Hand-over note after the visit to a maker of wafer inspection tools

They need a wafer handling SCARA robot to carry single 300 mm silicon wafers between carriers and measuring stations. Their present handler can't follow a station that is out of level. They would take 150 a year. It is a premium product: accuracy and cleanliness come before price.

**Work**
- Payload 1 kg in all; a bare wafer is 128 g and 0.775 mm thick. Carriers have a slot pitch of 10 mm.
- Wafer held by their vacuum line, 50 kPa below atmosphere.
- Wafer centre at least 850 mm out from the robot's axis, at stations all round it.
- With a wafer aboard, it must turn inside a 600 mm circle.
- Wafer heading is set independently of the direction of reach. Turning and heading both run at 360 degrees/s.
- Height range at least 300 mm, at 300 mm/s.
- It must match stations up to 1 degree out of level in any direction, with a wafer on board.

**Fit**
- It hangs in a frame with a 254 mm opening, held from below by six M6 screws and two 6 mm dowels on a 272 mm circle. At most 700 mm may hang below the frame's top face.
- Their controller stands apart: 48 V, 700 W continuous. Its cables end in two 38-pole rack connectors, a 25-pole and a 9-pole D connector; the vacuum tube is 4 mm.
- Under 45 kg, so that two people can place it.

**Surroundings**
- Clean room, normal air pressure, day and night running.
- Nothing may drop when power fails. Moving parts that close on the fixed base must leave 25 mm for fingers (ISO 13854).

**Our side**
We are a small machine shop with sheet work. The lathe takes pieces up to 500 mm long, and there is no budget for moulds or dies.

The designer's answer:

**Six things to control**

The brief asks for height, level in two directions, turning, reach and wafer heading. That is six motions, so six motors.

The worst static case is the arm stretched with 1 kg on it. I budget link 1 at 2.3 kg, link 2 at 1.5, link 3 at 1.0, and wrist with blade at 1.6. At full stretch their centres lie near 60, 305, 534 and 670 mm, and the payload at 948 mm. The tipping moment is 9.81 × (0.14 + 0.46 + 0.53 + 1.07 + 0.95) = 31 N m.

**An arm that folds inside 600 mm**

Two equal links are the usual answer. To put the wafer at 850 mm with 338 mm from wrist to wafer, the wrist must reach 512 mm. I won't work with the arm straight, because a degree of shoulder then gives almost no travel. With the links still 33 degrees off the line of travel, they add up to 512 / cos 33° = 610 mm. Two links of 305 mm with 76 mm ends sweep 305 + 38 = 343 mm, outside the 300 mm radius.

Three links of 152.5, 305 and 152.5 mm give the same 610 mm, and the first elbow sweeps only 191 mm. The wrist can pass behind the axis. With it 220 mm back, the wafer's front edge and the wrist's rear balance at (488 + 47.6) / 2 = 268 mm, and the second elbow's edge is at 256 mm.

Belts slave both elbows, so one motor extends the arm along a straight line. The 2 to 1 step is in link 1, between pulleys of 54 and 27 teeth, where the 150 mm hub has room for the large one. Link 2 has two pulleys of 26 teeth, whose belt fits through its 56.8 mm waist. The belts are HTD 5M, 15 mm wide. At 25 N m the first pulls 25 / 0.043 = 580 N, and the amplifier holds the radial drive to that peak.

Each elbow turns on a preloaded pair of 20 mm angular contact bearings round a hollow post. The first carries 22 N m over 56.5 mm, or about 390 N a bearing, and its lower bearing takes most of the belt's pull as well. A cone-point screw under each elbow pushes its post outward, in slots with 0.6 mm of room either way, so the belt is tensioned with the link closed.

**Lifting and levelling with the same three rods**

A single column would need a separate two-motor tilt stage on top, all of it lifted. Three rods on a 94 mm radius, each with its own screw, do both jobs with the same three motors, and these stay in the base.

I allow 22 kg for everything lifted. The most loaded rod carries 216 / 3 + 2 × 31 / (3 × 0.094) = 292 N. A rod on the far side can be pulled upward, so nuts and joints are preloaded both ways. A 150 W motor of 0.48 N m drives a 16 × 10 mm ball screw through 24 and 40 teeth. That is 0.8 N m on the screw, about 430 N a rod after losses. At 300 mm/s the screw turns at 1,800 rpm and the motor at its rated 3,000. The 0.8 N m power-off brake holds about 840 N a rod.

The rods are 25.4 mm hardened shafting. At the top of the stroke 380 mm stands free above the guide rollers. A 34 N m turning peak puts 120 N sideways on each, which bends it by at least 120 × 380³ / (3 × 205,000 × 20,400) = 0.5 mm. A 20 mm rod would give 2.6 times as much.

From bracket to platform joint is nearly 590 mm, more than the lathe takes, so a 494 mm rod stands on a turned foot. The frame posts are split for the same reason. The 12.7 mm stay is still one piece of 613 mm, and must be split too. Each post also guides its bracket by a ball bush.

Tails on the brackets stop a rod from leading the third by more than 4.5 mm. Rods stand 162.8 mm apart, so the tightest direction still allows 4.5 / 162.8, or 1.58 degrees. I work to 1.5. The rods' spacing then changes by under 0.06 mm, which they take by bending.

**Drives under the platform, one at the wrist**

Motors in the links would thicken the stack. Both arm motors hang under the platform instead, beside two hollow 50 to 1 strain wave reducers in line. Each motor gives 0.32 N m; with a 30 to 40 belt and losses that makes 14 N m, inside the reducer's 16. The stretched arm has about 2.1 kg m², so 14 N m gives a little under 7 rad/s². At 360 degrees/s the motor runs at 4,000 rpm, above its rated 3,000 but under its 4,500 limit.

Driving the heading from the column would need a third shaft and three more belts, where I want room for leads. A frameless 0.3 N m motor stands on the wrist instead, over a flat strain wave unit. Reducer drag takes up to 0.19 N m of that, which leaves 0.11 × 51 = 5.6 N m at the hand before other losses, as the motor's housing turns with the hand and adds one to the 50 to 1; I rate it at 3.5 N m. Blade and payload are about 0.15 kg m², which gives at most 23 rad/s², less what the rotor's own inertia takes.

**A blade for a 10 mm slot**

A 4 mm blade and a wafer leave 5.2 mm of air. In steel, 1 kg sinks the middle cup by 1.7 mm and tips it by 0.6 degrees, which the lift can take out. Aluminium has a third of the stiffness and would tip by 1.8 degrees, more than the lift's 1.5, so the blade is stainless 420. Three 26 mm cups at 50 kPa hold with 80 N.

**Leads that turn more than once**

Harness, vacuum tube and sensor lead rise through the hollow shafts and elbow posts. At the shoulder they turn up to 374 degrees each way. Leads rated for 360 degrees a metre would need over a metre of straight run, and the column is 408 mm high. So they are laced into a ribbon and wound about six turns between a drum on the shaft liner and a fixed guard. At the wrist, three turns above the yaw motor, inside its cover, do the same. Loose rollers in facing arc grooves stop theta and yaw, and a pin in a slot stops the radial axis, before the coils run out.

A hanging loop joins base and column. The lift brakes' 24 V passes through the stop loop on the 9-pole connector, so the brakes fall in whatever the controller does. The vacuum valve passes vacuum with its coil off, so the wafer stays held when that loop opens or the 24 V fails.

**Making 150 a year**

Castings would need patterns for thin, closed links. I mill the links from 6061 plate, hollowed from below with walls of 2.5 to 3.5 mm, and close them with a screwed floor, so no seam faces the wafer. Platform and flange have their locating bores cut from below in one set-up each. Shell, door and column cover are laser-cut and rolled 5052. Shafts and elbow posts are turned stainless. Screws, bearings, reducers, motors and belts are bought.

**Building and service**

The lift drives are built on the bench and go on the base plate, followed by posts, rods, connectors, column, shell and flange. The head is built separately: platform, reducers and theta motor, then link 1, the radial motor and coil below it, links 2 and 3, and the wrist. It is hung over the column, plugged in, lowered and screwed to the rods. It comes off the same way, lifted 290 mm. Lift motor screws and pulleys are reached through plugged hatches in the base plate.

**Check against the brief**

- Payload: met by the static sums, 292 N against 430 N a rod.
- Reach: met, 948 mm. All-round stations: met, 380 degrees of turn at any extension.
- Turning circle: met, 536 mm.
- Height: met, 332 mm at 300 mm/s.
- Independent heading: met, 180 degrees each way at the wrist.
- Turning and heading at 360 degrees/s: not shown. The motors run at 4,000 and 60 × 51 = 3,060 rpm, and their torque there has to be read from the makers' curves. Settling is to be tested, because the rods flex at peak torque.
- Level: 1.5 degrees available. With a wafer that covers 1 degree, less the arm's own sag, to be tested. With the full 1 kg the blade alone tips 0.6 degrees, which leaves 0.9 in that direction. For 1 degree there too, the tails must allow more lead.
- Carrier slot: 5.2 mm of air, from which the sag of blade and arm has yet to be worked out and taken. Vacuum hold: 80 N if the bare steel pads seal, to be tested.
- Frame: depth met, 622 mm hangs below. The flange has the six M6 threads and two 6 mm dowel holes on 272 mm. The 249 mm shell passes the opening with only 0.85 mm at its screw heads, and its play on the base plate can take 0.5 of that, so the fit of the rolled shell is to be tested.
- Supply: 48 V met. Lifting takes about 65 W and a turning peak about 210 W, before losses; 700 W continuous is to be tested on the customer's cycle.
- Connectors: met, two of 38 poles, one of 25 and one of 9, with a coupling for the 4 mm tube.
- Mass: 36 to 39 kg by estimate, to be weighed.
- Power failure: met for the head, by the brakes. To be tested for the vacuum hold: a valve that needs its 24 V to hold would leave the wafer only resting on the blade, so I chose one that passes vacuum with its coil off. Whether their vacuum line outlasts a power cut has to be asked. There is no hand release, because the head would fall. So that it can still be lowered without power, or raised off a trapped hand, each lift motor's shaft has a 4 mm hexagon socket in its end, behind its hatch. A key turns it against the 0.8 N m brake, which holds again when the key is let go. Raising the most loaded rod takes about 0.8 + 0.3 = 1.1 N m. A full turn moves a rod by 6 mm, more than the 4.5 mm that the tails allow, so the three are turned by half a turn each, one after another. The key has yet to be added to the parts list.
- Finger gap: met. The guide rollers stand 2.5 mm above the flange, and the lower stops leave 30.4 mm from them to the joint retainers' screw heads. With the buffers crushed that is 30.4 − 3.5 = 26.9 mm, of which a tilted platform takes less than 1. Stops 8 mm lower would give 340 mm of height, but leave only 22.4 mm for fingers even before the buffers give.
- Accuracy: not shown; the buyer must name a figure. At peak torque the rods alone give 0.5 × 948 / 94 = 5 mm at the wafer, and what settling leaves has to be worked out.
- Cleanliness: to be tested. The rods have no bellows or wipers, and only gaps and labyrinths hold the grease back. The shell's 44 open vents need filters, which aren't in the model yet.
- Day and night running: coil and belt life to be tested; screw, bearing and reducer life to be worked out from their cycle.
- Price: not costed.

design.py (build123d, millimetres) builds the pieces and their assembly, and ends with product, the parts list, where each made piece names the folder of its shop programs. Its other words: bodies: what moves as one, the first standing still; joins: how the copies of a body hold; joints: a tree, each at 0 in the pose drawn; stops: copies that meet at the end of a range; loops: pins that close a linkage; couples: gears, screws, belts and cables; followers: pushed along until they touch; cables: drawn only; order: each copy with the way it comes from, and how far; show: about six seconds of the product at work; stands: false if it is held, hung or bolted down; mounted: what a wall, door or bench holds; pushed: stays until it is moved on; yearly: how many are made in a year; spec: the ratings, loads, sizes and flows of such a product; drives: what moves each axis; tools: tool points with their payload; tolerances: datums, sizes and fits that matter, by piece. Part 1 of 4:

FILE: design.py
"""Six-axis wafer handling robot: a three-rod tilting lift, a three-link belt arm and a yaw wrist."""
import math
from functools import cache

from build123d import *


# ---------------------------------------------------------------- base
SHELL_D, SHELL_T, SHELL_SEAM = 249, 1.52, 101.5  # the welded seam lies at the back
SHELL_IN, SHEET_BREAK = SHELL_D / 2 - SHELL_T, 0.25  # the cut edges of shell and door are broken so far by brushing
BASE_D, BASE_T = 245, 12.7  # 1 mm of play for the rolled shell
SHELL_SCREWS = (66, 186, 306)
FOOT_PCD = 130  # six M6 threads for standing on a track
VENT_D, VENTS, VENT_START, VENT_ZS = 12, 22, 273.3, (40.5, 585)
DOOR_AT, DOOR_HALF, DOOR_Z0, DOOR_Z1, DOOR_GAP = 180, 36.5, 70, 555, 0.4
DOOR_SCREW_AT, DOOR_SCREW_ZS, DOOR_HOLE_ZS = 33.2, (86, 186, 354, 524), (200, 538)
STRIP_T, STRIP_HALF, STRIP_OVER = 3.04, 6.5, 6  # strips behind the door's edges
FLANGE_D, FLANGE_Z, FLANGE_T, FLANGE_RECESS, EDGE_R = 287, 622, 14, 4, 1.5
FLANGE_UNDER, FLANGE_TOP = FLANGE_Z + FLANGE_RECESS, FLANGE_Z + FLANGE_T
SHELL_H, SHELL_SEAT = FLANGE_UNDER - 0.6, SHELL_D + 1.2
LEVEL_PCD = 260  # six M6 threads for levelling screws
MOUNT_PCD, MOUNT_THREAD, MOUNT_DOWEL = 272, 8.5, 6  # underneath: six M6 threads and two dowel holes, by which the robot hangs in a 254 opening

# ---------------------------------------------------------------- connectors
PANEL_AT, PANEL_HALF = 300, 25  # the two panels face 25 degrees to each side
PANEL_R, PANEL_T, PANEL_W, PANEL_Z0, PANEL_Z1 = 115, 3.04, 74, 450, 554
WINDOW_1 = [(-34.5, 526.5, 5), (-34.5, 468.5, 3), (-20.5, 468.5, 2), (-20.5, 447.5, 3), (20.5, 447.5, 3), (20.5, 468.5, 2), (34.5, 468.5, 3), (34.5, 526.5, 5)]
WINDOW_2 = [(-33.5, 526.5, 5), (-33.5, 461, 7), (33.5, 461, 7), (33.5, 526.5, 5)]
RACK_Z, RACK_W, RACK_H, RACK_PITCH = 509, 48, 18.5, 58  # the green rack connectors
D25_Z, D25_PITCH, D9_Z, D9_PITCH = 479, 47.04, 457.5, 24.99  # IEC 60807-3, shell sizes B and E
COUPLING_AT, COUPLING_D, PEEP_AT, EARTH_AT = (-16, 476), 16, (26, 481), (13.5, 467.5)
RECESS_W, RECESS_L, RECESS_DEPTH = 25, 14, 1  # the oblong recess in which the coupling sits
RAIL_ZS, RAIL_T, RAIL_IN, RAIL_END, RAIL_SCREWS = (491.5, 548), 8, 106.8, 27.5, (-21.5, 0, 21.5)  # rails behind the panels
BOARD_W, BOARD_L, BOARD_T, BOARD_HOLE_X, STANDOFF_L = 44, 70, 1.6, 16, 6
IN_PLUG, LINK_PLUG, STOP_JACK = (0, 29), (0, -29), (15.5, 17)  # the board's sockets
COIL_PLUGS, SENSOR_PLUGS = [(x, -9) for x in (-13, 0, 13)], [(x, -19) for x in (-15, -5, 5, 15)]
ANCHOR_T, ANCHOR_HOLES, ANCHOR_DROP, BUNDLE_AT = 1.52, [(-6, 0), (6, 0)], 36.5, 14.5  # the cables are tied to this plate under the connectors
TIE_W, TIE_T, BUNDLE_W, BUNDLE_H = 3.6, 1.2, 13.6, 9.1

# ---------------------------------------------------------------- lift
ROD_D, ROD_R = 25.4, 94
LIFTS = [(240, -1), (0, 1), (120, 1)]  # where each rod stands, and on which side its ball screw lies
SCREW_OFF, POST_OFF, STOP_OFF, STOP_R = 30, 35, 16.5, 109
DOWN, UP = 236, 96  # at its lowest, the head leaves 25 for fingers over the guide rollers, even with the buffers crushed
POST_D, POST_FOOT, POST_HEAD = 19.05, 3, 1.5  # frame posts, which also guide the brackets
POST_JOINT, POST_PILOT, POST_PILOT_L, POST_STUB = 446, 12, 5, 18  # above its bush's stroke each post goes on as a soft head
POST_SEAT_L = 8.5  # the head's seat also takes the plain neck of its stub
POST_RELIEFS, RELIEF_DEPTH = [(451, 486), (497, 524)], 8  # flats on the heads give the wires room behind the connectors
STAY_AT, STAY_D, STAY_THREAD, STUD_L = (-111.5, -26), 12.7, 5.5, 16  # ties base plate and flange together on the side that has no post
BRACKET_Z, BRACKET_T, BRACKET_W, SPIGOT_D = 329, 20, 39, 16
TAIL_W, TAIL_HOLES, ROD_LEAD = 20, (56, 64), 4.5  # the brackets' tails overlap, and stop a rod that leads the third by so much: 1.8 degrees of tilt, or 3.2 if the other two are opposed
TILT_SCREW_D, TILT_SCREW_L, TILT_SCREW_HEAD = 8, 16, 13  # ISO 7379
BUSH_D, BUSH_SEAT, BUSH_L = 31.75, 31.78, 41.3  # linear ball bush for a 3/4 inch shaft
SCREW_D, LEAD, NUT_D, NUT_L, NUT_FLANGE, NUT_PCD = 16, 10, 28, 57, 10, 38  # DIN 69051 ball screw
NUT_HOLES = (0, 45, 135, 180, 225, 315)
BLOCK_Z, BLOCK_T, BLOCK_THIN, BLOCK_HEADINGS = 41, 21, 6, (10, 230, -15)
BLOCK_LEGS = [(-12, 23.5), (40, -22), (-12, -23.5), (40, 22)]
LEG_D, LEG_SEAT, LEG_PLAYS = 8, 2.5, (0.04, 0.4)  # the legs stand in seats at both ends; the first two locate the block
BLOCK_SENSORS, SENSOR_GAP, CAP_PCD, CAP_T, CAP_GAP = [(4, 28), (4, -28)], 6, 36, 3.04, 0.2
LIFT_TEETH, LIFT_BELT, LIFT_C, LIFT_BELT_Z = (40, 24), 75, 64.05, 21.65  # HTD 3M
HOUSING_T, HOUSING_HOLES = 9, [(14.3, 19.1), (14.3, -19.1), (-15.5, 0)]
HOUSING_PILOT, HOUSING_PILOT_H = 24.4, 1.5
ROLLER_D, ROLLER_WAIST, ROLLER_W, ROLLER_LINES = 20, 17.6, 10, (-6, 42, 162)
ROLLER_OFF = (ROD_D + ROLLER_WAIST) / 2
PIN_D, PIN_L, KEEPER_T, KEEPER_HOLES = 5, 20, 3.04, [(-9, 18.5), (9, 18.5)]
WEDGE_OFF, WEDGE_Y = 2.7, 8.4  # two cone-point screws wedge one roller of each pair against its rod
STOP_D, BUFFER_H, ROD_HOLE = 12.7, 8, 29
LOWER_STOP_D, RING_D, RING_BORE, RING_H, RING_GIVE = 22.2, 20, 8.5, 12, 3.5  # the lower buffer gives so far, then its pin stops the bracket short of the sensor
MOTOR_D, MOTOR_L, MOTOR_PILOT, MOTOR_PCD, MOTOR_SHAFT, BRAKE_L, ENCODER_L = 40, 82, 22, 32, 25, 30, 20
MOTOR_HATCH, BELT_WELL, BELT_WELL_DEPTH = 40, 41, 5.5  # a lift motor's screws and pulley come out through the base plate, and its belt drops off the screw's pulley
HATCH_RIM, HATCH_SINK = 44, 1.6  # a plug shuts each hatch against fingers and dust, and lies sunk
TAKE_UP = 2  # the motors slide this far to tension their belts
SHAFT_FLAT, SOCKET_D, SOCKET_H, SOCKET_PCD = 0.5, 9, 6, 17  # flats under the pulleys' set screws, and the motors' keyed sockets
CRANK_KEY, CRANK_DEPTH = 4, 5  # a hexagon socket in the end of each lift motor's shaft, by which a key turns it through its hatch when power fails

# ---------------------------------------------------------------- column and platform
PLATFORM_D, PLATFORM_Z, PLATFORM_T = 254, 910, 15
JOINT_D, JOINT_W, BALL_W, JOINT_PROUD, RETAINER_PCD = 22, 7, 10, 0.4, 30  # ISO 12240-1 E spherical bearings; each race stands proud, so that its retainer clamps it
JOINT_Z, RETAINER_Z = PLATFORM_Z - JOINT_PROUD + JOINT_W / 2, PLATFORM_Z - JOINT_PROUD - CAP_T
ROD_CAP_D, ROD_CAP_H, ROD_CAP_SEAT = 30, 3, 19.5
COLUMN = [(-117, -13, 11.5), (-42, -31, 95), (-18, -75, 14), (27, -81.5, 60), (57.5, -51, 20), (60, 52, 120), (77.5, 98, 11.5),
          (48, 108, 11.5), (-6, 62, 60), (-60, 32, 40), (-117, 23, 11.5)]  # corners and their radii; the hollows clear the drives at the tilt stops
COLUMN_T, COLUMN_Z0, COLUMN_Z1, COLUMN_GAP, GROOVE_DEPTH = 1.21, 503, 911, 2.5, 8
COLUMN_SCREWS = [(0, 0.4), (4, 0.15), (4, 0.6), (7, 0.35), (8, 0.5), (9, 0.6)]  # side of the column, and how far along it
COLUMN_SEAM = (7, 0.6)
LOWER_T, LOWER_RIM, LOWER_FLOOR, LOWER_ARM, PLATE_BUSH_D = 12, 10, 6, 38, 28.6  # the lower plate
GLAND_D, LOOP_AT, COUPLER_AT = 25, 22, 52  # the cable loop hangs by a gland and a bulkhead coupler in the lower plate
LOOP_PCD, LOOP_DS = 10.6, (4.4, 4.4, 4, 4, 4, 4)  # the lines in the gland's insert
JACK_D, JACK_L, JACK_RIM, PLUG_D, PLUG_L = 8, 6, 1.5, 7.4, 12  # the yaw harness's connectors; their plugs pass the hollow shafts
LOWER_BOARD, VALVE_AT, SWITCH_AT = (14, 22), (-62, 4), (-22, -10)

# ---------------------------------------------------------------- theta and radial drives, all
STAGES, STAGE_H, SHELF_T, SHELF_D, SHELF_ARM, SHELF_SPIGOT = (61, 178), 80, 12, 101, 6, 1.5  # where the two motors hang
BARREL_D, BARREL_PCD, BARREL_WINDOW, BELT_WINDOW = 99, 91.5, 29, 42
GEAR_D, GEAR_FLANGE, GEAR_BODY, GEAR_PCD, GEAR_OUT, GEAR_OUT_D, GEAR_OUT_PCD = 84, 7, 64, 74, 13, 54, 40  # hollow strain wave unit 17
GEAR_IN, GEAR_IN_D, GEAR_IN_PCD, GEAR_BORE, GEAR_THREAD, GEAR_RATIO = 42.5, 32, 25.5, 19, 4.5, 50
GEAR_NOSE, GEAR_PILOT = 9, 3.5  # the housing's nose, and how far hub and shaft reach over the output
ARM_TEETH, ARM_BELTS, ARM_CS, ARM_BELT_DROP = (40, 30), (83, 67), (71.84, 47.76), 47.5  # HTD 3M; the lower motor hangs closer in, as it swings further with tilt
ARM_MOTOR_D, ARM_MOTOR_L = 38, 70
HUB_D, HUB_PLAY, HUB_PCD, HUB_T, SHAFT_D, SHAFT_BORE, SHAFT_L, SHAFT_THREAD = 112, 0.12, 96, 14, 17, 11, 126.5, 7
LINER_D, LINER_T, LINER_L = 12.7, 0.89, 112
# The arm's three leads take up rotation in a coil under the radial drive, between a drum on the shoulder liner and a fixed guard
COIL_R, COIL_TURNS, COIL_RISE, COIL_DROP = 19.5, 6, 72, 19  # in the middle of its range; its upper end lies so far under the motor plate
RIBBON_W, RIBBON_T, COIL_WALL, TIE_HOLE = 9.5, 4, 1.5, 4.5  # the leads are laced side by side, and tied to the walls of drum and guard
DRUM_D, DRUM_L, DRUM_RIM, DRUM_RIM_T, DRUM_SEAT, DRUM_NECK, DRUM_WINDOW, DRUM_TIE_AT = 28, 94, 49, 2, 11, 18, (4, -90, -68), 90  # a window: its chord, foot and top
DRUM_SET_DROP, DRUM_SET_HOLE, DRUM_SET_AT = 3.5, 2, 45  # a cone-point screw holds the drum by a hole in the liner, which is glued in at that angle to the shaft's key
GUARD_D, GUARD_L, GUARD_WEB, GUARD_HOLE, GUARD_PILOT, GUARD_PCD, GUARD_WINDOW, GUARD_TIE_AT = 56, 102, 6, 15, 2, 40, (19, -26, -8), 60
THETA_SENSOR, RADIAL_SENSOR, RADIAL_SENSOR_Z = (66, 182), 239, 4.5
KEY_W, KEY_L, KEY_IN, KEYWAY = 4, 20, 2, 2.2
PULLEY_SHRINK, PULLER_PCD = 0.04, 37  # the shoulder pulley is shrunk on, so that it has no backlash, and is drawn off by two M5 threads
# Theta and yaw turn more than once round: a loose roller lies in two facing arc grooves, and stops the joint when it has reached the end of both.
THETA_HALF, RADIAL_HALF, YAW_HALF = 282, 92, 182  # from the middle to each hard stop; the controller keeps 2 degrees short of them
THETA_STOP_R, THETA_ROLLER, THETA_GROOVES = 38.5, (8, 8), (3.5, 4)  # the roller's diameter and length; depths in platform and hub
RADIAL_STOP_R, RADIAL_PIN = 27, (6, 16)  # a pin in link 1 runs in a slot of the shoulder pulley

# ---------------------------------------------------------------- arm
LINK, TIP_D, SHOULDER_D, WRIST_D = 152.5, 76.2, 150, 95.25  # the middle link is twice as long
LINK_ZS, LINK_HS = (934, 1008.5, 1058), (68, 43.5, 26.4)
LINK_1_TAPER, LINK_1_BLEND, WAIST, WAIST_R, LINK_3_BLEND = 12, 40, 56.8, 500, 25
TRAVEL, FOLD, BLADE_AT = 5.9, 49.3, -16.4  # the wrist's line of travel, link 1 off that line, and the blade
WALLS, ROOFS, CORNERS, SKIRT, FLOOR_T = (3.5, 2.5, 3), (3, 2.5, 6.4), (8.5, 6, 6), 1.5, 11.5
BOSS_IN = 5.6  # from a link's side to its screws
FOOT_D, FOOT_Z, FOOT_HOLES, POST_OD, POST_ID = 46, 6.5, 36, 20, 12  # hollow elbow posts
SLEEVE_D, SLEEVE_PCD, SLEEVE_PILOT = 56, 47, 1.5
TEETH_Z, TEETH_W, ELBOW_TEETH, LINK_BELTS = 12.5, 16.5, (27, 26), (102, 148)  # HTD 5M
DRIVER_TEETH, TOOTH_TIP = (2 * ELBOW_TEETH[0], ELBOW_TEETH[1]), 0.45  # zero-gap grooves, as wide as the belt's teeth, with rounded tips
POST_SLIDE, WEDGE_R, WEDGE_SHIFT = 0.6, 17, 1.1  # a cone-point screw under each elbow slides its post, so far each way, to tension the belt from outside
CHANNEL_W, CHANNEL_L, CHANNEL_Z = 10, 52, 2
TRAY_D, TRAY_T = 67, 0.76  # the harness's slack coil lies on this tray, over link 2's belt
FLOOR_2_BOSSES, FLOOR_2_WEB = (48, 111, 174, 237), 4
CLIPS, CLIP_D, CLIP_T, CLIP_SCREW = [((77, 0), 90), ((142.5, -11), 90)], 10, 1.2, 13  # P-clips keep the cables off the belts

# ---------------------------------------------------------------- wrist
WRIST_STEP, WRIST_GAP, HAND_H, LUG_L, LUG_Z1, LUG_BLEND = 24, 0.5, 26.5, 68.7, 23, 8
HAND_Z = LINK_ZS[2] + WRIST_STEP + WRIST_GAP
CAN_D, CAN_IN, CAN_H, COLLAR_D, COLLAR_H, CAN_SCREWS = 55, 52, 112, 60, 13, (60, 150)
FLAT_Z, FLAT_D, FLAT_H, FLAT_IN_D, FLAT_PCD, FLAT_IN_PCD, WAVE_PCD = 8, 80, 18.5, 58, 72, 51, 22  # flat strain wave unit 17
YAW_Z, YAW_D, YAW_H, YAW_PCD, YAW_PILOT, YAW_SPAN, SPIGOT_H = 20.5, 43, 72, 35, 29, 12, 8  # yaw motor housing
STATOR_Z, ENCODER_Z = YAW_SPAN + 11, YAW_H - 16
YAW_STOP_R, YAW_ROLLER, YAW_GROOVES = 44.3, (3, 5), (2.5, 2.3)  # the stop's roller, and its grooves' depths in link 3 and hub
YAW_CAP_T, MAGNET_AT, MAGNET_D, MAGNET_H = 3, (43.8, 166), 4, 3  # the magnet marks the wrist's home
# The wrist's liner stands in link 3. Harness and tube are tied to its tongue, and take up yaw in a coil under the can's roof
LINER_SEAT, LINER_PASS, LINER_PROUD = LINER_D + 0.06, 13.5, 7.5  # its seat in the floor, its clear way through the cap, and how far it stands over the cap
LINER_CHORD, NOTCH_H, TONGUE_H, TONGUE_TIE = 3, 7, 6, 4.5  # the notch at its foot and the tongue at its top are cut so far off its axis; the tie lies so far under the top
ANGLED_Z, ANGLED_REACH, ANGLED_TURN = 7, 5.5, -64  # the mouth of the cap's angled socket looks along the coil
PORT_X, PASSAGE_Z, NIPPLE_X, GREASE_AT = 58.5, 17.5, 23.75, 318
BLADE_W, BLADE_T, BLADE_Z, BLADE_ROOT, BLADE_STEP, BLADE_RELIEF = 44.45, 4, 8.1, 48.3, 178, 0.7
BLADE_SCREWS = [(x, y) for x in (53.5, 63.5) for y in (-14, 14)]
BLADE_DOWELS, BLADE_PIN, BLADE_PIN_IN = [(PORT_X, 18.5), (PORT_X, -17.5)], (3, 8), 4.5  # unevenly placed, so that the blade fits one way up
WAFER_X, WAFER_D, WAFER_T, PAD_D, CUP_D, CHANNEL_COVER_T = 338, 300, 0.775, 36, 26, 0.46  # SEMI M1 wafer
CUPS = [(WAFER_X + 45 * k, 0) for k in (-1, 0, 1)]  # three cups hold the wafer against turning
CUP_DEPTH, COVER_SINK, CHANNEL_DEPTH = 0.5, 0.5, 1.5

# ---------------------------------------------------------------- standard sizes
PITCH = {2.5: 0.45, 3: 0.5, 4: 0.7, 5: 0.8, 6: 1, 8: 1.25}
CORE = {2.5: 2.05, 3: 2.5, 4: 3.3, 5: 4.2, 6: 5, 8: 6.8}
CLEAR = {2.5: 2.9, 3: 3.4, 4: 4.5, 5: 5.5, 6: 6.6}
SINK = {3: (6.2, 3.3), 4: (7.6, 4.4), 6: (11, 4)}  # counterbores; M6 takes a button head
HTD = {3: (0.381, 2.1, 0.15, 0.8), 5: (0.572, 3, 0.55, 1.17)}  # pitch line over the land, groove, its centre under the land, belt's back
CENTRE = ((0, 0),)
LOW = (Align.CENTER, Align.CENTER, Align.MIN)


# ================================================================ places
def polar(r, angle, about=(0, 0)):
    return (about[0] + r * math.cos(math.radians(angle)), about[1] + r * math.sin(math.radians(angle)))


def ring(d, count, start=0, about=(0, 0)):
    return [polar(d / 2, start + 360 * k / count, about) for k in range(count)]


def at(point=(0, 0), z=0, turn=0):
    return Location((*point, z), (0, 0, turn))


def up(z):
    return Location((0, 0, z))


FLIP = Location((0, 0, 0), (180, 0, 0))


def facing(angle, r, z, about=(0, 0)):
    """A place whose z points outward at that angle, with x level and y up."""
    return Location(Plane((*polar(r, angle, about), z), x_dir=(*polar(1, angle + 90), 0), z_dir=(*polar(1, angle), 0)))


def spots(place, points):
    """Where the points of a placed piece lie in plan."""
    return [tuple((place * Pos(*p)).position)[:2] for p in points]


RODS = [polar(ROD_R, a) for a, _ in LIFTS]
POST_ANGLES = [a - hand * POST_OFF for a, hand in LIFTS]
POSTS = [polar(ROD_R, a) for a in POST_ANGLES]
STOPS, LOWER_STOPS = [[polar(r, a - hand * STOP_OFF) for a, hand in LIFTS] for r in (STOP_R, ROD_R)]
SCREW_ANGLES = [a + hand * SCREW_OFF for a, hand in LIFTS]
SCREWS = [polar(ROD_R, a) for a in SCREW_ANGLES]
BLOCKS = [at(p, BLOCK_Z, a) for p, a in zip(SCREWS, BLOCK_HEADINGS)]
HATCHES = [p for block in BLOCKS for p in spots(block, [(LIFT_C, 0)])]
HOUSINGS = [at(p, FLANGE_UNDER - HOUSING_T, a) for p, a in zip(SCREWS, SCREW_ANGLES)]
NUTS = [at(p, BRACKET_Z, a + 90) for p, a in zip(SCREWS, SCREW_ANGLES)]
NUT_SCREWS = [polar(NUT_PCD / 2, a) for a in NUT_HOLES]
GUIDES = [at(p, FLANGE_UNDER, a + half) for p, a in zip(RODS, ROLLER_LINES) for half in (0, 180)]
KEEPERS = [guide * side for guide in GUIDES[::2] for side in (up(-KEEPER_T), FLIP)]
WEDGE_HOLE, WEDGE_TIP = (-ROLLER_OFF - WEDGE_OFF, WEDGE_Y), WEDGE_OFF - PIN_D / 2 * (math.sqrt(2) - 1)
ROLLERS = [g * Location((ROLLER_OFF, 0, PIN_D / 2), (90, 0, 0)) for g in GUIDES]
RETAINER_SCREWS = [p for rod, (a, _) in zip(RODS, LIFTS) for p in ring(RETAINER_PCD, 3, a, rod)]
MOTOR_SCREWS, LIFT_MOTOR_SCREWS = ring(MOTOR_PCD, 4, 45), ring(MOTOR_PCD, 4)  # the lift motors are turned so that their screws miss the belt
MOUNT_DOWELS = ring(MOUNT_PCD, 2, 105)
BARREL_SCREWS, GUARD_SCREWS = ring(BARREL_PCD, 4, 45), ring(GUARD_PCD, 3)
PANELS = [facing(PANEL_AT + side * PANEL_HALF, PANEL_R, 0) for side in (-1, 1)]
BOARD_HOLES = [(x, y * (RAIL_ZS[1] - RAIL_ZS[0]) / 2) for x in (-BOARD_HOLE_X, BOARD_HOLE_X) for y in (-1, 1)]
LOWER_Z = COLUMN_Z0 - LOWER_T
BOARD_SEATS = [facing(PANEL_AT, RAIL_IN, sum(RAIL_ZS) / 2) * Rot(0, 180, 0), at(LOWER_BOARD, LOWER_Z + LOWER_FLOOR, 90)]
VALVE_HOLES = [(-17, 0), (17, 0)]
GLAND_HOLE, COUPLER_HOLE = polar(LOOP_AT, PANEL_AT), polar(COUPLER_AT, PANEL_AT)
SEATS = [at(z=PLATFORM_Z - k * STAGE_H, turn=a) for k, a in enumerate(STAGES)]
LINK_ANGLES = (TRAVEL - FOLD, TRAVEL + FOLD, TRAVEL - FOLD)
ELBOW_1 = polar(LINK, LINK_ANGLES[0])
ELBOW_2 = polar(2 * LINK, LINK_ANGLES[1], ELBOW_1)
WRIST = polar(LINK, LINK_ANGLES[2], ELBOW_2)
LINKS = [at(p, z, a) for p, z, a in zip(((0, 0), ELBOW_1, ELBOW_2), LINK_ZS, LINK_ANGLES)]
TIPS = [(LINK, 0), (2 * LINK, 0), (LINK, 0)]
THETA_MID, RADIAL_MID, YAW_MID = FOLD - 90, 90 - FOLD, LINK_ANGLES[2] - BLADE_AT
RISES = [LINK_ZS[k + 1] - LINK_ZS[k] for k in (0, 1)]
HAND = at(WRIST, HAND_Z, BLADE_AT)
YAW = HAND * up(YAW_Z)
HUB_SCREWS = [polar(SHOULDER_D / 2 - BOSS_IN - 1, a) for a in (80, 150, 210, 280)]
TAPER_SCREW = polar(28, 180 - LINK_1_TAPER, polar(TIP_D / 2 - BOSS_IN, 90 - LINK_1_TAPER, TIPS[0]))
LINK_SCREWS = [HUB_SCREWS + [polar(TIP_D / 2 - BOSS_IN, a, TIPS[0]) for a in (35, 325)] + [(TAPER_SCREW[0], side * TAPER_SCREW[1]) for side in (1, -1)],
               [(x, 0) for x in FLOOR_2_BOSSES] + [polar(TIP_D / 2 - BOSS_IN, a, TIPS[1]) for a in (50, 310)],
               [(x, side * (TIP_D / 2 - BOSS_IN)) for x in (54, 96) for side in (1, -1)]]
YAW_SENSOR, YAW_SENSOR_HOLES = (LINK - 56, 11), [(-8, 0), (0, 0)]
FLOOR_2_POCKETS = [FLOOR_2_BOSSES[:2], FLOOR_2_BOSSES[2:]]


def column_screw(side, share):
    (x0, y0, _), (x1, y1, _) = COLUMN[side], COLUMN[side + 1]
    return facing(math.degrees(math.atan2(y1 - y0, x1 - x0)) - 90, 0, LOWER_RIM / 2, (x0 + share * (x1 - x0), y0 + share * (y1 - y0)))


# ================================================================ belts
def pitch_r(teeth, pitch):
    return teeth * pitch / (2 * math.pi)


def belt_path(wheels):
    """Arcs and runs, anticlockwise round wheels (x, y, pitch radius): wheel, normal in, wrap, run."""
    normals, runs = [], []
    for (x0, y0, r0), (x1, y1, r1) in zip(wheels, wheels[1:] + wheels[:1]):
        far = math.hypot(x1 - x0, y1 - y0)
        normals.append(math.atan2(y1 - y0, x1 - x0) - math.acos((r0 - r1) / far))
        runs.append(math.sqrt(far ** 2 - (r0 - r1) ** 2))
    return [(w, normals[k - 1], (normals[k] - normals[k - 1]) % math.tau, runs[k]) for k, w in enumerate(wheels)]


def belt_length(wheels):
    return sum(w[2] * wrap + run for w, _, wrap, run in belt_path(wheels))


def belt_point(path, s, out):
    """The point s along the pitch line and out from it."""
    while True:
        for (x, y, r), normal, wrap, run in path:
            if s <= r * wrap + run:
                a, along = normal + min(s, r * wrap) / r, max(s - r * wrap, 0)
                return (x + (r + out) * math.cos(a) - along * math.sin(a), y + (r + out) * math.sin(a) + along * math.cos(a))
            s -= r * wrap + run


def belt_start(wheels, pitch, groove):
    """How far along the belt its first tooth lies, if the first wheel has a groove at that angle."""
    return (math.radians(groove) - belt_path(wheels)[0][1]) * wheels[0][2] % pitch + pitch


def mesh(wheels, pitch, groove=0):
    """The angle of a groove of the second wheel."""
    (first, _, wrap, run), (second, normal, _, _) = belt_path(wheels)[:2]
    return math.degrees(normal + (belt_start(wheels, pitch, groove) - first[2] * wrap - run) % pitch / second[2]) % math.degrees(pitch / second[2])


LIFT_WHEELS = [(0, 0, pitch_r(LIFT_TEETH[0], 3)), (LIFT_C, 0, pitch_r(LIFT_TEETH[1], 3))]
ARM_WHEELS = [[(0, 0, pitch_r(ARM_TEETH[0], 3)), (x, 0, pitch_r(ARM_TEETH[1], 3))] for x in ARM_CS]
LINK_WHEELS = [[(*TIPS[k], pitch_r(ELBOW_TEETH[k], 5)), (0, 0, pitch_r(DRIVER_TEETH[k], 5))] for k in (0, 1)]
ELBOW_ANGLES = (2 * FOLD, -2 * FOLD)
RADIAL_TURN = LINK_ANGLES[0] + mesh(LINK_WHEELS[0], 5, ELBOW_ANGLES[0])
KEY_TURN = round(mesh(LINK_WHEELS[1], 5, ELBOW_ANGLES[1]) + ELBOW_ANGLES[0], 1)  # the first post's key phases the second belt


# ================================================================ features
def disc(d, z0, z1, points=CENTRE, mode=Mode.ADD):
    with Locations(*[(*p, min(z0, z1)) for p in points]):
        Cylinder(d / 2, abs(z1 - z0), align=LOW, mode=mode)


def bore(d, z0, z1, points=CENTRE):
    disc(d, z0, z1, points, Mode.SUBTRACT)


def seat(d, face, floor, points=CENTRE, lead=0.5):
    """A fitted bore with its lead-in chamfer."""
    bore(d, face, floor, points)
    with Locations(*[Location((*p, face), (180 * (floor < face), 0, 0)) for p in points]):
        Cone(d / 2 + lead, d / 2, lead, align=LOW, mode=Mode.SUBTRACT)


def tapped(m, face, depth, points=CENTRE, deeper=3):
    """A blind thread, upward if depth is positive, drilled so many pitches deeper."""
    bore(m, face, face + depth, points)
    bore(CORE[m], face, face + depth + math.copysign(deeper * PITCH[m], depth), points)


def reamed(d, face, depth, points):
    """A blind hole for a dowel, upward, drilled 1 mm deeper."""
    bore(d, face, face + depth, points)
    bore(round(d - 0.2, 1), face, face + depth + 1, points)


def sunk(m, face, far, points, deep=None):
    """A screw's hole, counterbored from face."""
    bore(CLEAR[m], face, far, points)
    bore(SINK[m][0], face, face + math.copysign(deep or SINK[m][1], far - face), points)


def side_hole(d, depth, places, thread=False):
    """A hole that goes in along the -z of each place, from just outside it."""
    with Locations(*places):
        bore(d, 1, -depth)
        if thread:
            bore(CORE[d], 1, -depth - 3 * PITCH[d])


def rounded(corners, plane=Plane.XY):
    """An outline through corners (x, y, radius)."""
    with BuildSketch(plane) as outline:
        with BuildLine():
            Polyline(*[c[:2] for c in corners], close=True)
        make_face()
        for x, y, *r in corners:
            if r and r[0]:
                fillet(outline.vertices().sort_by_distance((x, y, 0))[0], r[0])
    return outline.sketch


def section(corners):
    """The half section of a turned piece, from corners (diameter, z, chamfer); a negative chamfer is a radius."""
    points = []
    for k, (d, z, *edge) in enumerate(corners):
        here, size = Vector(d / 2, z), edge[0] if edge else 0
        if size > 0:
            points += [tuple(here + (Vector(n[0] / 2, n[1]) - here).normalized() * size)[:2] for n in (corners[k - 1], corners[(k + 1) % len(corners)])]
        else:
            points.append((d / 2, z, -size))
    return rounded(points, Plane.XZ)


def grown(sketch, by, z=0):
    with BuildSketch(Plane.XY.offset(z)) as outline:
        add(sketch)
        if by:
            offset(amount=by)
    return outline.sketch


def slot(a, b, width, z=0):
    """A slot between two centres."""
    with BuildSketch(Plane.XY.offset(z)) as outline:
        with Locations(((a[0] + b[0]) / 2, (a[1] + b[1]) / 2)):
            SlotCenterToCenter(math.dist(a, b), width, rotation=math.degrees(math.atan2(b[1] - a[1], b[0] - a[0])))
    return outline.sketch


def arc_slot(r, a0, a1, width, z=0):
    """A slot about the origin, between two centres at those angles."""
    with BuildSketch(Plane.XY.offset(z)) as outline:
        with BuildLine(mode=Mode.PRIVATE) as spine:
            CenterArc((0, 0), r, a0, a1 - a0)
        SlotArc(spine.edge(), width)
    return outline.sketch


def stop_groove(r, middle, half, d, z):
    """A groove whose ends stop a pin of diameter d at half to each side; its flanks run 0.15 clear."""
    reach = half - math.degrees(0.15 / r)
    return arc_slot(r, middle - reach, middle + reach, d + 0.3, z)


def cut(sketch, amount):
    extrude(sketch, amount=amount, dir=(0, 0, 1), mode=Mode.SUBTRACT)


def raised(sketch, amount):
    extrude(sketch, amount=amount, dir=(0, 0, 1))


def sector(r0, r1, a0, a1, z=0):
    with BuildSketch(Plane.XY.offset(z)) as outline:
        with BuildLine():
            ThreePointArc(polar(r1, a0), polar(r1, (a0 + a1) / 2), polar(r1, a1))
            Line(polar(r1, a1), polar(r0, a1))
            ThreePointArc(polar(r0, a1), polar(r0, (a0 + a1) / 2), polar(r0, a0))
            Line(polar(r0, a0), polar(r1, a0))
        make_face()
    return outline.sketch


def over_teeth(teeth, pitch):
    return 2 * (pitch_r(teeth, pitch) - HTD[pitch][0])


def grooves(teeth, pitch):
    return ring(over_teeth(teeth, pitch) - 2 * HTD[pitch][2], teeth)


def tooth_outline(teeth, z=0, groove=HTD[5][1] / 2):
    """A 5M pulley: each groove is an arc of that radius between the rounded tips of two teeth."""
    land, pitch = over_teeth(teeth, 5) / 2, 360 / teeth
    low, high, reach = land - HTD[5][2], land - TOOTH_TIP, HTD[5][1] / 2 + TOOTH_TIP
    half = math.degrees(math.acos((low ** 2 + high ** 2 - reach ** 2) / (2 * low * high)))
    tip = Vector(polar(high, half))
    centre = Vector(low if groove == HTD[5][1] / 2 else tip.X + math.sqrt((groove + TOOTH_TIP) ** 2 - tip.Y ** 2), 0)
    flank, top = tip + (centre - tip).normalized() * TOOTH_TIP, Vector(polar(land, half))
    crown = tip + ((flank + top) / 2 - tip).normalized() * TOOTH_TIP
    before = [Vector(p.X, -p.Y) for p in (top, crown, flank)]
    arcs = [before, (before[2], centre - Vector(groove, 0), flank), (flank, crown, top), (top, Vector(polar(land, pitch / 2)), Vector(polar(land, pitch - half)))]
    with BuildSketch(Plane.XY.offset(z)) as outline:
        add(Face(Wire([Edge.make_three_point_arc(*[p.rotate(Axis.Z, k * pitch) for p in arc]) for k in range(teeth) for arc in arcs])))
    return outline.sketch


def cut_teeth(teeth, z0, z1):
    with BuildSketch(Plane.XY.offset(z0)) as gaps:
        Circle(over_teeth(teeth, 5) / 2 + 2)
        add(tooth_outline(teeth), mode=Mode.SUBTRACT)
    cut(gaps.sketch, z1 - z0)


def flats(d, z0, z1):
    """Two flats on a shaft, under its pulley's set screws."""
    with Locations(*[at(polar(d / 2, a), z0, a) for a in (0, -90)]):
        Box(2 * SHAFT_FLAT, d, z1 - z0, align=LOW, mode=Mode.SUBTRACT)


def leg_seats(face, floor, places):
    for k, play in enumerate(LEG_PLAYS):
        seat(LEG_D + play, face, floor, [p for place in places for p in spots(place, BLOCK_LEGS[2 * k:2 * k + 2])], 0.3)


def motor_slots(x, screws, z0, z1):
    """Slots for a servo motor's pilot and screws."""
    for (dx, y), width in [((0, 0), MOTOR_PILOT + 0.1)] + [(p, CLEAR[3]) for p in screws]:
        cut(slot((x + dx - TAKE_UP / 2, y), (x + dx + TAKE_UP / 2, y), width, z0), z1 - z0)


def key_seat(d, z):
    """The outline of a key's seat along a shaft, on the seat's floor."""
    with BuildSketch(Plane(facing(0, d / 2 - KEY_IN, z))) as outline:
        SlotOverall(KEY_L, KEY_W, rotation=90)
    return outline.sketch


def keyway(d, z0, z1):
    with Locations((0, 0, z0)):
        Box(d / 2 + KEYWAY, KEY_W, z1 - z0, align=(Align.MIN, Align.CENTER, Align.MIN), mode=Mode.SUBTRACT)


@cache
def column_outline():
    return rounded(COLUMN)


# ================================================================ base
BASE_SIDE_HOLES = [facing(a, BASE_D / 2, BASE_T / 2) for a in SHELL_SCREWS]


def make_base_plate():
    with BuildPart() as plate:
        disc(BASE_D, 0, BASE_T)
        fillet(plate.edges().sort_by(Axis.Z)[-1], EDGE_R)  # leads the shell on
        seat(POST_D + 0.02, BASE_T, BASE_T - POST_FOOT, POSTS)
        sunk(6, 0, BASE_T, POSTS + [STAY_AT])
        sunk(4, 0, BASE_T, LOWER_STOPS, BASE_T - 4.6)
        leg_seats(BASE_T, BASE_T - LEG_SEAT, BLOCKS)
        bore(4, 0, BASE_T, [p for block in BLOCKS for p in spots(block, BLOCK_LEGS)])
        bore(MOTOR_HATCH, 0, BASE_T, HATCHES)
        bore(HATCH_RIM, 0, HATCH_SINK, HATCHES)
        bore(BELT_WELL, BASE_T - BELT_WELL_DEPTH, BASE_T, SCREWS)
        bore(6, 0, BASE_T, ring(FOOT_PCD, 6, 30))
        side_hole(3, 8, BASE_SIDE_HOLES, True)
    return plate.part


def make_flange():
    with BuildPart() as flange:
        disc(FLANGE_D, 0, FLANGE_T)
        fillet(flange.edges().sort_by(Axis.Z)[-1], EDGE_R)
        seat(SHELL_SEAT, 0, FLANGE_RECESS)  # takes the shell's top edge
        cut(grown(column_outline(), COLUMN_GAP), FLANGE_T)
        for rod, line in zip(RODS, ROLLER_LINES):
            cut(at(rod, 0, line) * roller_opening(), FLANGE_T)
        for guide in GUIDES[::2]:  # grooves for the rollers' pins; the wide one lets its pin be wedged toward the rod
            cut(slot(*spots(guide, [(ROLLER_OFF, -PIN_L / 2), (ROLLER_OFF, PIN_L / 2)]), PIN_D, FLANGE_RECESS), PIN_D)
            cut(up(-FLANGE_Z) * guide * Pos(-ROLLER_OFF - 1, 0) * oblong(PIN_D + 2.6, PIN_L + 3, PIN_D / 2), PIN_D)
        tapped(3, FLANGE_RECESS, 6, [p for guide in GUIDES for p in spots(guide, KEEPER_HOLES)])
        seat(POST_D + 0.02, FLANGE_RECESS, FLANGE_RECESS + POST_HEAD, POSTS)
        sunk(6, FLANGE_T, FLANGE_RECESS, POSTS)
        sunk(4, FLANGE_T, FLANGE_RECESS, STOPS + [p for housing in HOUSINGS for p in spots(housing, HOUSING_HOLES)], 5.4)
        seat(HOUSING_PILOT + 0.03, FLANGE_RECESS, FLANGE_RECESS + HOUSING_PILOT_H + 0.2, SCREWS, 0.3)
        tapped(6, FLANGE_RECESS, STAY_THREAD, [STAY_AT], 2)
        bore(6, 0, FLANGE_T, ring(LEVEL_PCD, 6))
        tapped(6, 0, MOUNT_THREAD, ring(MOUNT_PCD, 6, 30))
        reamed(MOUNT_DOWEL, 0, MOUNT_THREAD, MOUNT_DOWELS)
    return flange.part


@cache
def roller_opening():
    with BuildSketch() as opening:
        RectangleRounded(2 * ROLLER_OFF + ROLLER_D + 3, ROLLER_W + 1, 2.5)
        Circle(ROD_HOLE / 2)
    return opening.sketch


def skin_edges(sheet):
    """The cut edges round the outer face of the shell or its door, and round its openings."""
    skin = sheet.faces().sort_by(SortBy.AREA)[-1]
    cuts = {e for face in sheet.faces() if face != skin for e in face.edges()}
    return [e for e in skin.edges() if e in cuts]


def make_shell():
    with BuildPart() as shell:
        disc(SHELL_D, 0, SHELL_H)
        bore(2 * SHELL_IN, 0, FLANGE_UNDER)
        side_hole(VENT_D, 4, [facing(VENT_START + 360 * k / VENTS, SHELL_D / 2, z) for z in VENT_ZS for k in range(VENTS)])
        side_hole(CLEAR[3], 4, [facing(a, SHELL_D / 2, BASE_T / 2) for a in SHELL_SCREWS])
        for panel, window in zip(PANELS, (WINDOW_1, WINDOW_2)):
            extrude(rounded(window, Plane(panel)), amount=12, dir=Plane(panel).z_dir, mode=Mode.SUBTRACT)
        cut(sector(SHELL_IN - 1, SHELL_D, DOOR_AT - DOOR_HALF, DOOR_AT + DOOR_HALF, DOOR_Z0), DOOR_Z1 - DOOR_Z0)
        chamfer(skin_edges(shell.part), SHEET_BREAK)
    return shell.part


DOOR_EDGE = DOOR_HALF - math.degrees(DOOR_GAP / SHELL_IN)
STRIP_HOLES = [facing(side * (DOOR_HALF - DOOR_SCREW_AT), SHELL_IN, z) for side in (-1, 1) for z in DOOR_SCREW_ZS]


def make_door():
    with BuildPart() as door:
        raised(sector(SHELL_IN, SHELL_D / 2, -DOOR_EDGE, DOOR_EDGE, DOOR_Z0 + DOOR_GAP), DOOR_Z1 - DOOR_Z0 - 2 * DOOR_GAP)
        side_hole(CLEAR[2.5], 4, [facing(side * DOOR_SCREW_AT, SHELL_D / 2, z) for side in (-1, 1) for z in DOOR_SCREW_ZS + DOOR_HOLE_ZS])
        chamfer(skin_edges(door.part), SHEET_BREAK)
    return door.part


def make_door_strip():
    """Tapped on both sides of its middle, so that one piece serves both edges of the door."""
    with BuildPart() as strip:
        raised(sector(SHELL_IN - STRIP_T, SHELL_IN, -STRIP_HALF, STRIP_HALF, DOOR_Z0 - STRIP_OVER), DOOR_Z1 - DOOR_Z0 + 2 * STRIP_OVER)
        side_hole(2.5, 4, STRIP_HOLES)
    return strip.part


POST_Z, POST_THREAD, STAY_L = BASE_T - POST_FOOT, 14, FLANGE_UNDER - BASE_T
POST_L, POST_HEAD_L = POST_JOINT - POST_Z, FLANGE_UNDER + POST_HEAD - POST_JOINT
POST_SECTION = [(0, 0), (POST_D, 0, 0.5), (POST_D, POST_L, 0.5), (POST_PILOT, POST_L, 0.4), (POST_PILOT, POST_L - POST_SEAT_L), (0, POST_L - POST_SEAT_L)]
POST_HEAD_SECTION = [(0, -POST_STUB), (8, -POST_STUB, 0.8), (8, -POST_PILOT_L), (POST_PILOT - 0.03, -POST_PILOT_L, 0.4), (POST_PILOT - 0.03, 0), (POST_D, 0, 0.5), (POST_D, POST_HEAD_L, 0.5), (0, POST_HEAD_L)]


def stop_section(length, d=STOP_D):
    return [(0, 0), (d, 0, 0.5), (d, length, 0.5), (0, length)]


def make_post():
    with BuildPart() as post:
        revolve(section(POST_SECTION), Axis.Z)
        tapped(6, 0, POST_THREAD)
        tapped(8, POST_L, -POST_STUB - 2)
    return post.part


def make_post_head():
    with BuildPart() as head:
        revolve(section(POST_HEAD_SECTION), Axis.Z)
        tapped(6, POST_HEAD_L, -POST_THREAD)
        for z0, z1 in POST_RELIEFS:
            with Locations((POST_D / 2, 0, z0 - POST_JOINT)):
                Box(2 * RELIEF_DEPTH, 2 * POST_D, z1 - z0, align=LOW, mode=Mode.SUBTRACT)
    return head.part


def make_stay():
    with BuildPart() as stay:
        revolve(section(stop_section(STAY_L, STAY_D)), Axis.Z)
        tapped(6, 0, POST_THREAD)
        tapped(6, STAY_L, -POST_THREAD)
    return stay.part


UPPER_STOP_Z = BRACKET_Z + BRACKET_T + UP + BUFFER_H
LOWER_STOP_Z = BRACKET_Z - DOWN - RING_H
UPPER_STOP_L, LOWER_STOP_L, STOP_THREAD = FLANGE_UNDER - UPPER_STOP_Z, LOWER_STOP_Z - BASE_T, 11.5
LOWER_STOP_TOP = LOWER_STOP_L + RING_H - RING_GIVE
LOWER_STOP_SECTION = stop_section(LOWER_STOP_L, LOWER_STOP_D)[:3] + [(RING_BORE + 0.2, LOWER_STOP_L), (RING_BORE + 0.2, LOWER_STOP_TOP, 0.6), (0, LOWER_STOP_TOP)]


def make_upper_stop_rod():
    with BuildPart() as rod:
        revolve(section(stop_section(UPPER_STOP_L)), Axis.Z)
        tapped(4, 0, STOP_THREAD)
        tapped(4, UPPER_STOP_L, -STOP_THREAD)
    return rod.part


def make_lower_stop_rod():
    with BuildPart() as rod:
        revolve(section(LOWER_STOP_SECTION), Axis.Z)
        tapped(4, 0, STOP_THREAD)
    return rod.part

def make_roller_keeper():
    """Turned over, it serves the other side of the rod."""
    with BuildPart() as keeper:
        raised(rounded([(9, 14.5, 3), (15, 6, 1.5), (25, 6, 1.5), (25, 10.5, 1.5), (13, 23, 4), (-13, 23, 4), (-27.5, 11, 1.5), (-27.5, 5.5, 1.5), (-15, 5.5, 1.5), (-9, 14.5, 3)]), KEEPER_T)
        bore(CLEAR[3], 0, KEEPER_T, KEEPER_HOLES)
        bore(3, 0, KEEPER_T, [WEDGE_HOLE])
    return keeper.part


def make_top_housing():
    with BuildPart() as housing:
        half = [(19, 25.5, 4.5), (-5, 14.5, 14), (-20, 4, 4)]
        raised(rounded(half + [(x, -y, r) for x, y, r in half[::-1]]), HOUSING_T)
        disc(HOUSING_PILOT, HOUSING_T, HOUSING_T + HOUSING_PILOT_H)
        seat(22, 0, HOUSING_T + HOUSING_PILOT_H)  # slides down over a 6900 bearing, whose outer ring floats 2 mm each way
        bore(4, 0, HOUSING_T, HOUSING_HOLES)
    return housing.part


def make_drive_block():
    with BuildPart() as block:
        half = [(LIFT_C + 23, 23, 20), (47, 28, 8), (4, 33.5, 12), (-16, 29, 6), (-24, 12, 15)]
        raised(rounded(half + [(x, -y, r) for x, y, r in half[::-1]]), BLOCK_T)
        with Locations((25, 0, BLOCK_THIN)):
            Box(80, 80, BLOCK_T, align=(Align.MIN, Align.CENTER, Align.MIN), mode=Mode.SUBTRACT)
        seat(28, BLOCK_T, BLOCK_T + CAP_GAP - 16)  # a pair of 7001 bearings stands proud, so that the cap clamps it
        bore(24, 0, BLOCK_T)
        tapped(3, BLOCK_T, -8, ring(CAP_PCD, 4, 45))
        bore(CLEAR[4], 0, BLOCK_T, BLOCK_LEGS)
        leg_seats(0, LEG_SEAT, [at()])
        bore(5, 0, BLOCK_T, BLOCK_SENSORS)
        motor_slots(LIFT_C, LIFT_MOTOR_SCREWS, 0, BLOCK_THIN)
    return block.part


def collar_section(hole, d, length):
    return [(hole, 0), (d, 0, 0.3), (d, length, 0.3), (hole, length)]


BLOCK_SPACER_SECTION = collar_section(CLEAR[4], LEG_D, BLOCK_Z - BASE_T + 2 * LEG_SEAT)


def make_block_spacer():
    return turned(BLOCK_SPACER_SECTION)


def keeper_ring(d, hole, points):
    with BuildPart() as keeper:
        disc(d, 0, CAP_T)
        bore(hole, 0, CAP_T)
        bore(CLEAR[3], 0, CAP_T, points)
    return keeper.part


def make_bearing_cap():
    return keeper_ring(44, 24, ring(CAP_PCD, 4, 45))


def make_joint_retainer():
    return keeper_ring(38, 19.5, ring(RETAINER_PCD, 3))


def make_connector_rail():
    """Sits on the two front posts; carries the panels outside and a board inside."""
    face = PANEL_R - PANEL_T
    with BuildPart() as rail:
        half = spots(at(turn=PANEL_HALF), [(face, -PANEL_W / 2 + 1), (face, RAIL_END), (88, RAIL_END), (81.5, 9), (81.5, -12)])
        half = [(*p, r) for p, r in zip(half, (0, 2, 3, 10, 5))] + [(RAIL_IN, BOARD_W / 2 + 1, 3.3)]
        raised(rounded(half + [(x, -y, r) for x, y, r in half[::-1]], Plane.XY.offset(-RAIL_T / 2)), RAIL_T)
        seat(POST_D + 0.05, RAIL_T / 2, -RAIL_T / 2, [polar(ROD_R, side * PANEL_HALF) for side in (-1, 1)])
        side_hole(2.5, 4.5, RAIL_PANEL_HOLES, True)
        side_hole(3, 7, RAIL_BOARD_HOLES, True)
        side_hole(5, RAIL_END - POST_D / 2 + 1, RAIL_SET_HOLES)
    return rail.part


RAIL_PANEL_HOLES = [facing(side * PANEL_HALF, PANEL_R - PANEL_T, 0) * Pos(x, 0) for side in (-1, 1) for x in RAIL_SCREWS]
RAIL_BOARD_HOLES = [facing(180, -RAIL_IN, 0) * Pos(*p) for p in [(-BOARD_HOLE_X, 0), *ANCHOR_HOLES, (BOARD_HOLE_X, 0)]]
RAIL_SET_HOLES = [facing(side * (PANEL_HALF + 90), RAIL_END, 0, polar(ROD_R, side * PANEL_HALF)) for side in (-1, 1)]
RACK_SCREWS = [(side * RACK_PITCH / 2, RACK_Z) for side in (-1, 1)]
JACK_POSTS = [(side * pitch / 2, z) for pitch, z in ((D25_PITCH, D25_Z), (D9_PITCH, D9_Z)) for side in (-1, 1)]
PANEL_SCREWS = [[(x, z) for z in zs for x in RAIL_SCREWS] for zs in (RAIL_ZS, RAIL_ZS[1:])]


def d_shape(pitch, grow, y=0, z=0):
    """The D of a D connector's shell."""
    w, h = pitch / 2 - 4 + grow, 4.2 + grow
    return rounded([(-w, y + h, 2.4), (-w + 1.4, y - h, 2.4), (w - 1.4, y - h, 2.4), (w, y + h, 2.4)], Plane.XY.offset(z))


def oblong(w, h, r, y=0, z=0):
    with BuildSketch(Plane.XY.offset(z)) as outline:
        with Locations((0, y)):
            RectangleRounded(w, h, r)
    return outline.sketch


def panel(k):
    with BuildPart() as sheet:
        raised(oblong(PANEL_W, PANEL_Z1 - PANEL_Z0, 2, (PANEL_Z0 + PANEL_Z1) / 2), PANEL_T)
        cut(oblong(RACK_W + 0.6, RACK_H + 0.6, 1, RACK_Z), PANEL_T)
        bore(3, 0, PANEL_T, RACK_SCREWS)
        bore(CLEAR[2.5], 0, PANEL_T, PANEL_SCREWS[k])
        if k == 0:
            cut(d_shape(D25_PITCH, 0.4, D25_Z), PANEL_T)
            cut(d_shape(D9_PITCH, 0.4, D9_Z), PANEL_T)
            bore(3, 0, PANEL_T, JACK_POSTS)
        else:
            cut(slot(COUPLING_AT, (COUPLING_AT[0] + RECESS_L, COUPLING_AT[1]), RECESS_W, PANEL_T - RECESS_DEPTH), RECESS_DEPTH)
            bore(COUPLING_D + 0.3, 0, PANEL_T, [COUPLING_AT])
            bore(2.4, 0, PANEL_T, [PEEP_AT])
            bore(3, 0, PANEL_T, [EARTH_AT])
    return sheet.part


def make_power_panel():
    return panel(0)


def make_vacuum_panel():
    return panel(1)


def make_cable_anchor():
    with BuildPart() as anchor:
        half = [(11, RAIL_T / 2, 2), (11, 9 - ANCHOR_DROP, 3), (26, 9 - ANCHOR_DROP, 2), (26, -5 - ANCHOR_DROP, 2)]
        raised(rounded(half + [(-x, y, r) for x, y, r in half[::-1]]), ANCHOR_T)
        bore(CLEAR[3], 0, ANCHOR_T, ANCHOR_HOLES)
        for x in [side * BUNDLE_AT + edge * (BUNDLE_W + TIE_T) / 2 for side in (-1, 1) for edge in (-1, 1)]:
            cut(Pos(x, 0) * oblong(TIE_T + 1, TIE_W + 1, 0.5, -ANCHOR_DROP), ANCHOR_T)
    return anchor.part


def make_distribution_board():
    with BuildPart() as board:
        raised(oblong(BOARD_W, BOARD_L, 2), BOARD_T)
        bore(3.2, 0, BOARD_T, BOARD_HOLES)
    return board.part


# ================================================================ lift
FOOT_START, ROD_Z, ROD_SPIGOT = BRACKET_Z + 0.5, 424, 10  # the rod stands on a foot, as the lathe takes only 500 mm
FOOT_L = ROD_Z + ROD_SPIGOT - FOOT_START
ROD_FOOT_SECTION = [(CLEAR[6], 0), (SPIGOT_D - 0.02, 0, 0.5), (SPIGOT_D - 0.02, BRACKET_T - 0.5), (25, BRACKET_T - 0.5, 0.3), (25, FOOT_L, 0.3), (SPIGOT_D, FOOT_L, 0.6),
                    (SPIGOT_D, FOOT_L - ROD_SPIGOT - 1), (CLEAR[6], FOOT_L - ROD_SPIGOT - 1)]
ROD_SHOULDER = JOINT_Z - BALL_W / 2 - ROD_Z
ROD_L = ROD_SHOULDER + BALL_W - 0.3
ROD_SECTION = [(0, 0), (SPIGOT_D - 0.02, 0, 0.5), (SPIGOT_D - 0.02, ROD_SPIGOT), (ROD_D, ROD_SPIGOT, 0.5), (ROD_D, ROD_SHOULDER - 6.5, 1),
               (15, ROD_SHOULDER - 6.5), (15, ROD_SHOULDER), (12, ROD_SHOULDER), (12, ROD_L, 0.5), (0, ROD_L)]
ROD_THREAD, FOOT_WASHER_T = 17, 4
FOOT_WASHER_SECTION = collar_section(CLEAR[6], 23, FOOT_WASHER_T)


def make_rod_foot_washer():
    return turned(FOOT_WASHER_SECTION)


def make_rod_foot():
    return turned(ROD_FOOT_SECTION)


def make_lift_rod():
    with BuildPart() as rod:
        revolve(section(ROD_SECTION), Axis.Z)
        tapped(6, 0, ROD_THREAD)
        tapped(6, ROD_L, -ROD_THREAD)
    return rod.part


TAIL_T = (BRACKET_T - ROD_LEAD) / 2
TAIL_SPOT = 2 * ROD_LEAD + TAIL_T - TILT_SCREW_L  # the spot face that leaves the same lead under the screw's head


def bracket_outline(tails=()):
    """With a tail at the ball nut's end (1), or at the post's (-1)."""
    with BuildSketch() as outline:
        add(arc_slot(ROD_R, -POST_OFF, POST_OFF, BRACKET_W))
        for end in tails:
            add(arc_slot(ROD_R, *sorted((end * POST_OFF, end * TAIL_HOLES[1])), TAIL_W))
        corners = [v for v in outline.vertices() if POST_OFF + 5 < abs(math.degrees(math.atan2(v.Y, v.X))) < TAIL_HOLES[0] and abs(abs(math.hypot(v.X, v.Y) - ROD_R) - TAIL_W / 2) < 1e-4]
        if corners:
            fillet(corners, 9)
    return outline.sketch


def bracket(tails):
    """All its holes go through, so that it serves either hand when turned over."""
    screw, half = polar(ROD_R, SCREW_OFF), BRACKET_T / 2
    with BuildPart() as piece:
        extrude(bracket_outline(), amount=half, both=True)
        for end in tails:
            face, loose, tight = -end * half, *[[polar(ROD_R, end * a)] for a in TAIL_HOLES]
            raised(up(min(face, face + end * TAIL_T)) * bracket_outline([end]), TAIL_T)
            bore(TILT_SCREW_D + 1, half, -half, loose)
            bore(TILT_SCREW_HEAD + 1, face, face + end * TAIL_SPOT, loose)
            if end > 0:
                bore(6, half, -half, tight)
        for face in (half, -half):
            seat(SPIGOT_D, face, -face, [(ROD_R, 0)])
            seat(NUT_D + 0.1, face, -face, [screw])
            seat(BUSH_SEAT, face, -face, [polar(ROD_R, -POST_OFF)])
        bore(5, half, -half, spots(at(screw, 0, SCREW_OFF + 90), NUT_SCREWS))
    return piece.part


def make_nut_bracket():
    return bracket([1])


def make_rear_nut_bracket():
    return bracket([1, -1])


LOWER_RIM_HOLES = [up(LOWER_T) * column_screw(*s) for s in COLUMN_SCREWS]
LOWER_SET_HOLES = [facing(LIFTS[2][0] + a, LOWER_ARM / 2, LOWER_T / 2, RODS[2]) for a in (-45, 45)]


def make_lower_plate():
    """Fast on the third rod and sliding on the other two, it keeps the rods parallel and the column cover upright.
    With its two set screws eased, it slides down the rods and uncovers the arm's drives."""
    with BuildPart() as plate:
        with BuildSketch() as plan:
            add(column_outline())
            for rod in RODS:
                add(slot((0, 0), rod, LOWER_ARM))
            offset(amount=6)  # out and back, which rounds the inside corners
            offset(amount=-6)
        extrude(amount=LOWER_T)
        raised(grown(column_outline(), -COLUMN_T - 0.1, LOWER_T), LOWER_RIM)
        cut(rounded(LOWER_POCKET, Plane.XY.offset(LOWER_FLOOR)), LOWER_T + LOWER_RIM)
        seat(PLATE_BUSH_D - 0.04, LOWER_T, 0, RODS[:2])
        seat(ROD_D + 0.03, LOWER_T, 0, RODS[2:])
        bore(GLAND_D, 0, LOWER_FLOOR, [GLAND_HOLE])
        bore(JACK_D, 0, LOWER_FLOOR, [COUPLER_HOLE])
        bore(3, 0, LOWER_FLOOR, spots(BOARD_SEATS[1], BOARD_HOLES) + spots(at(VALVE_AT), VALVE_HOLES) + spots(at(SWITCH_AT), SWITCH_HOLES))
        side_hole(2.5, 9.5, LOWER_RIM_HOLES, True)
        side_hole(5, 8, LOWER_SET_HOLES)
    return plate.part


LOWER_POCKET = [(-106, -9.5, 6), (-37, -26, 50), (-14, -69, 8), (25, -75, 50), (51, -48, 14), (51, 53, 100), (68, 94, 6), (49, 100, 6), (-2, 57, 60), (-58, 26, 40), (-106, 18.5, 6)]
SWITCH_HOLES = [(-9, 0), (9, 0)]


def make_column_cover():
    with BuildPart() as cover:
        raised(column_outline(), COLUMN_Z1 - COLUMN_Z0)
        cut(grown(column_outline(), -COLUMN_T), COLUMN_Z1 - COLUMN_Z0)
        side_hole(CLEAR[2.5], 3, [column_screw(*s) for s in COLUMN_SCREWS])
    return cover.part
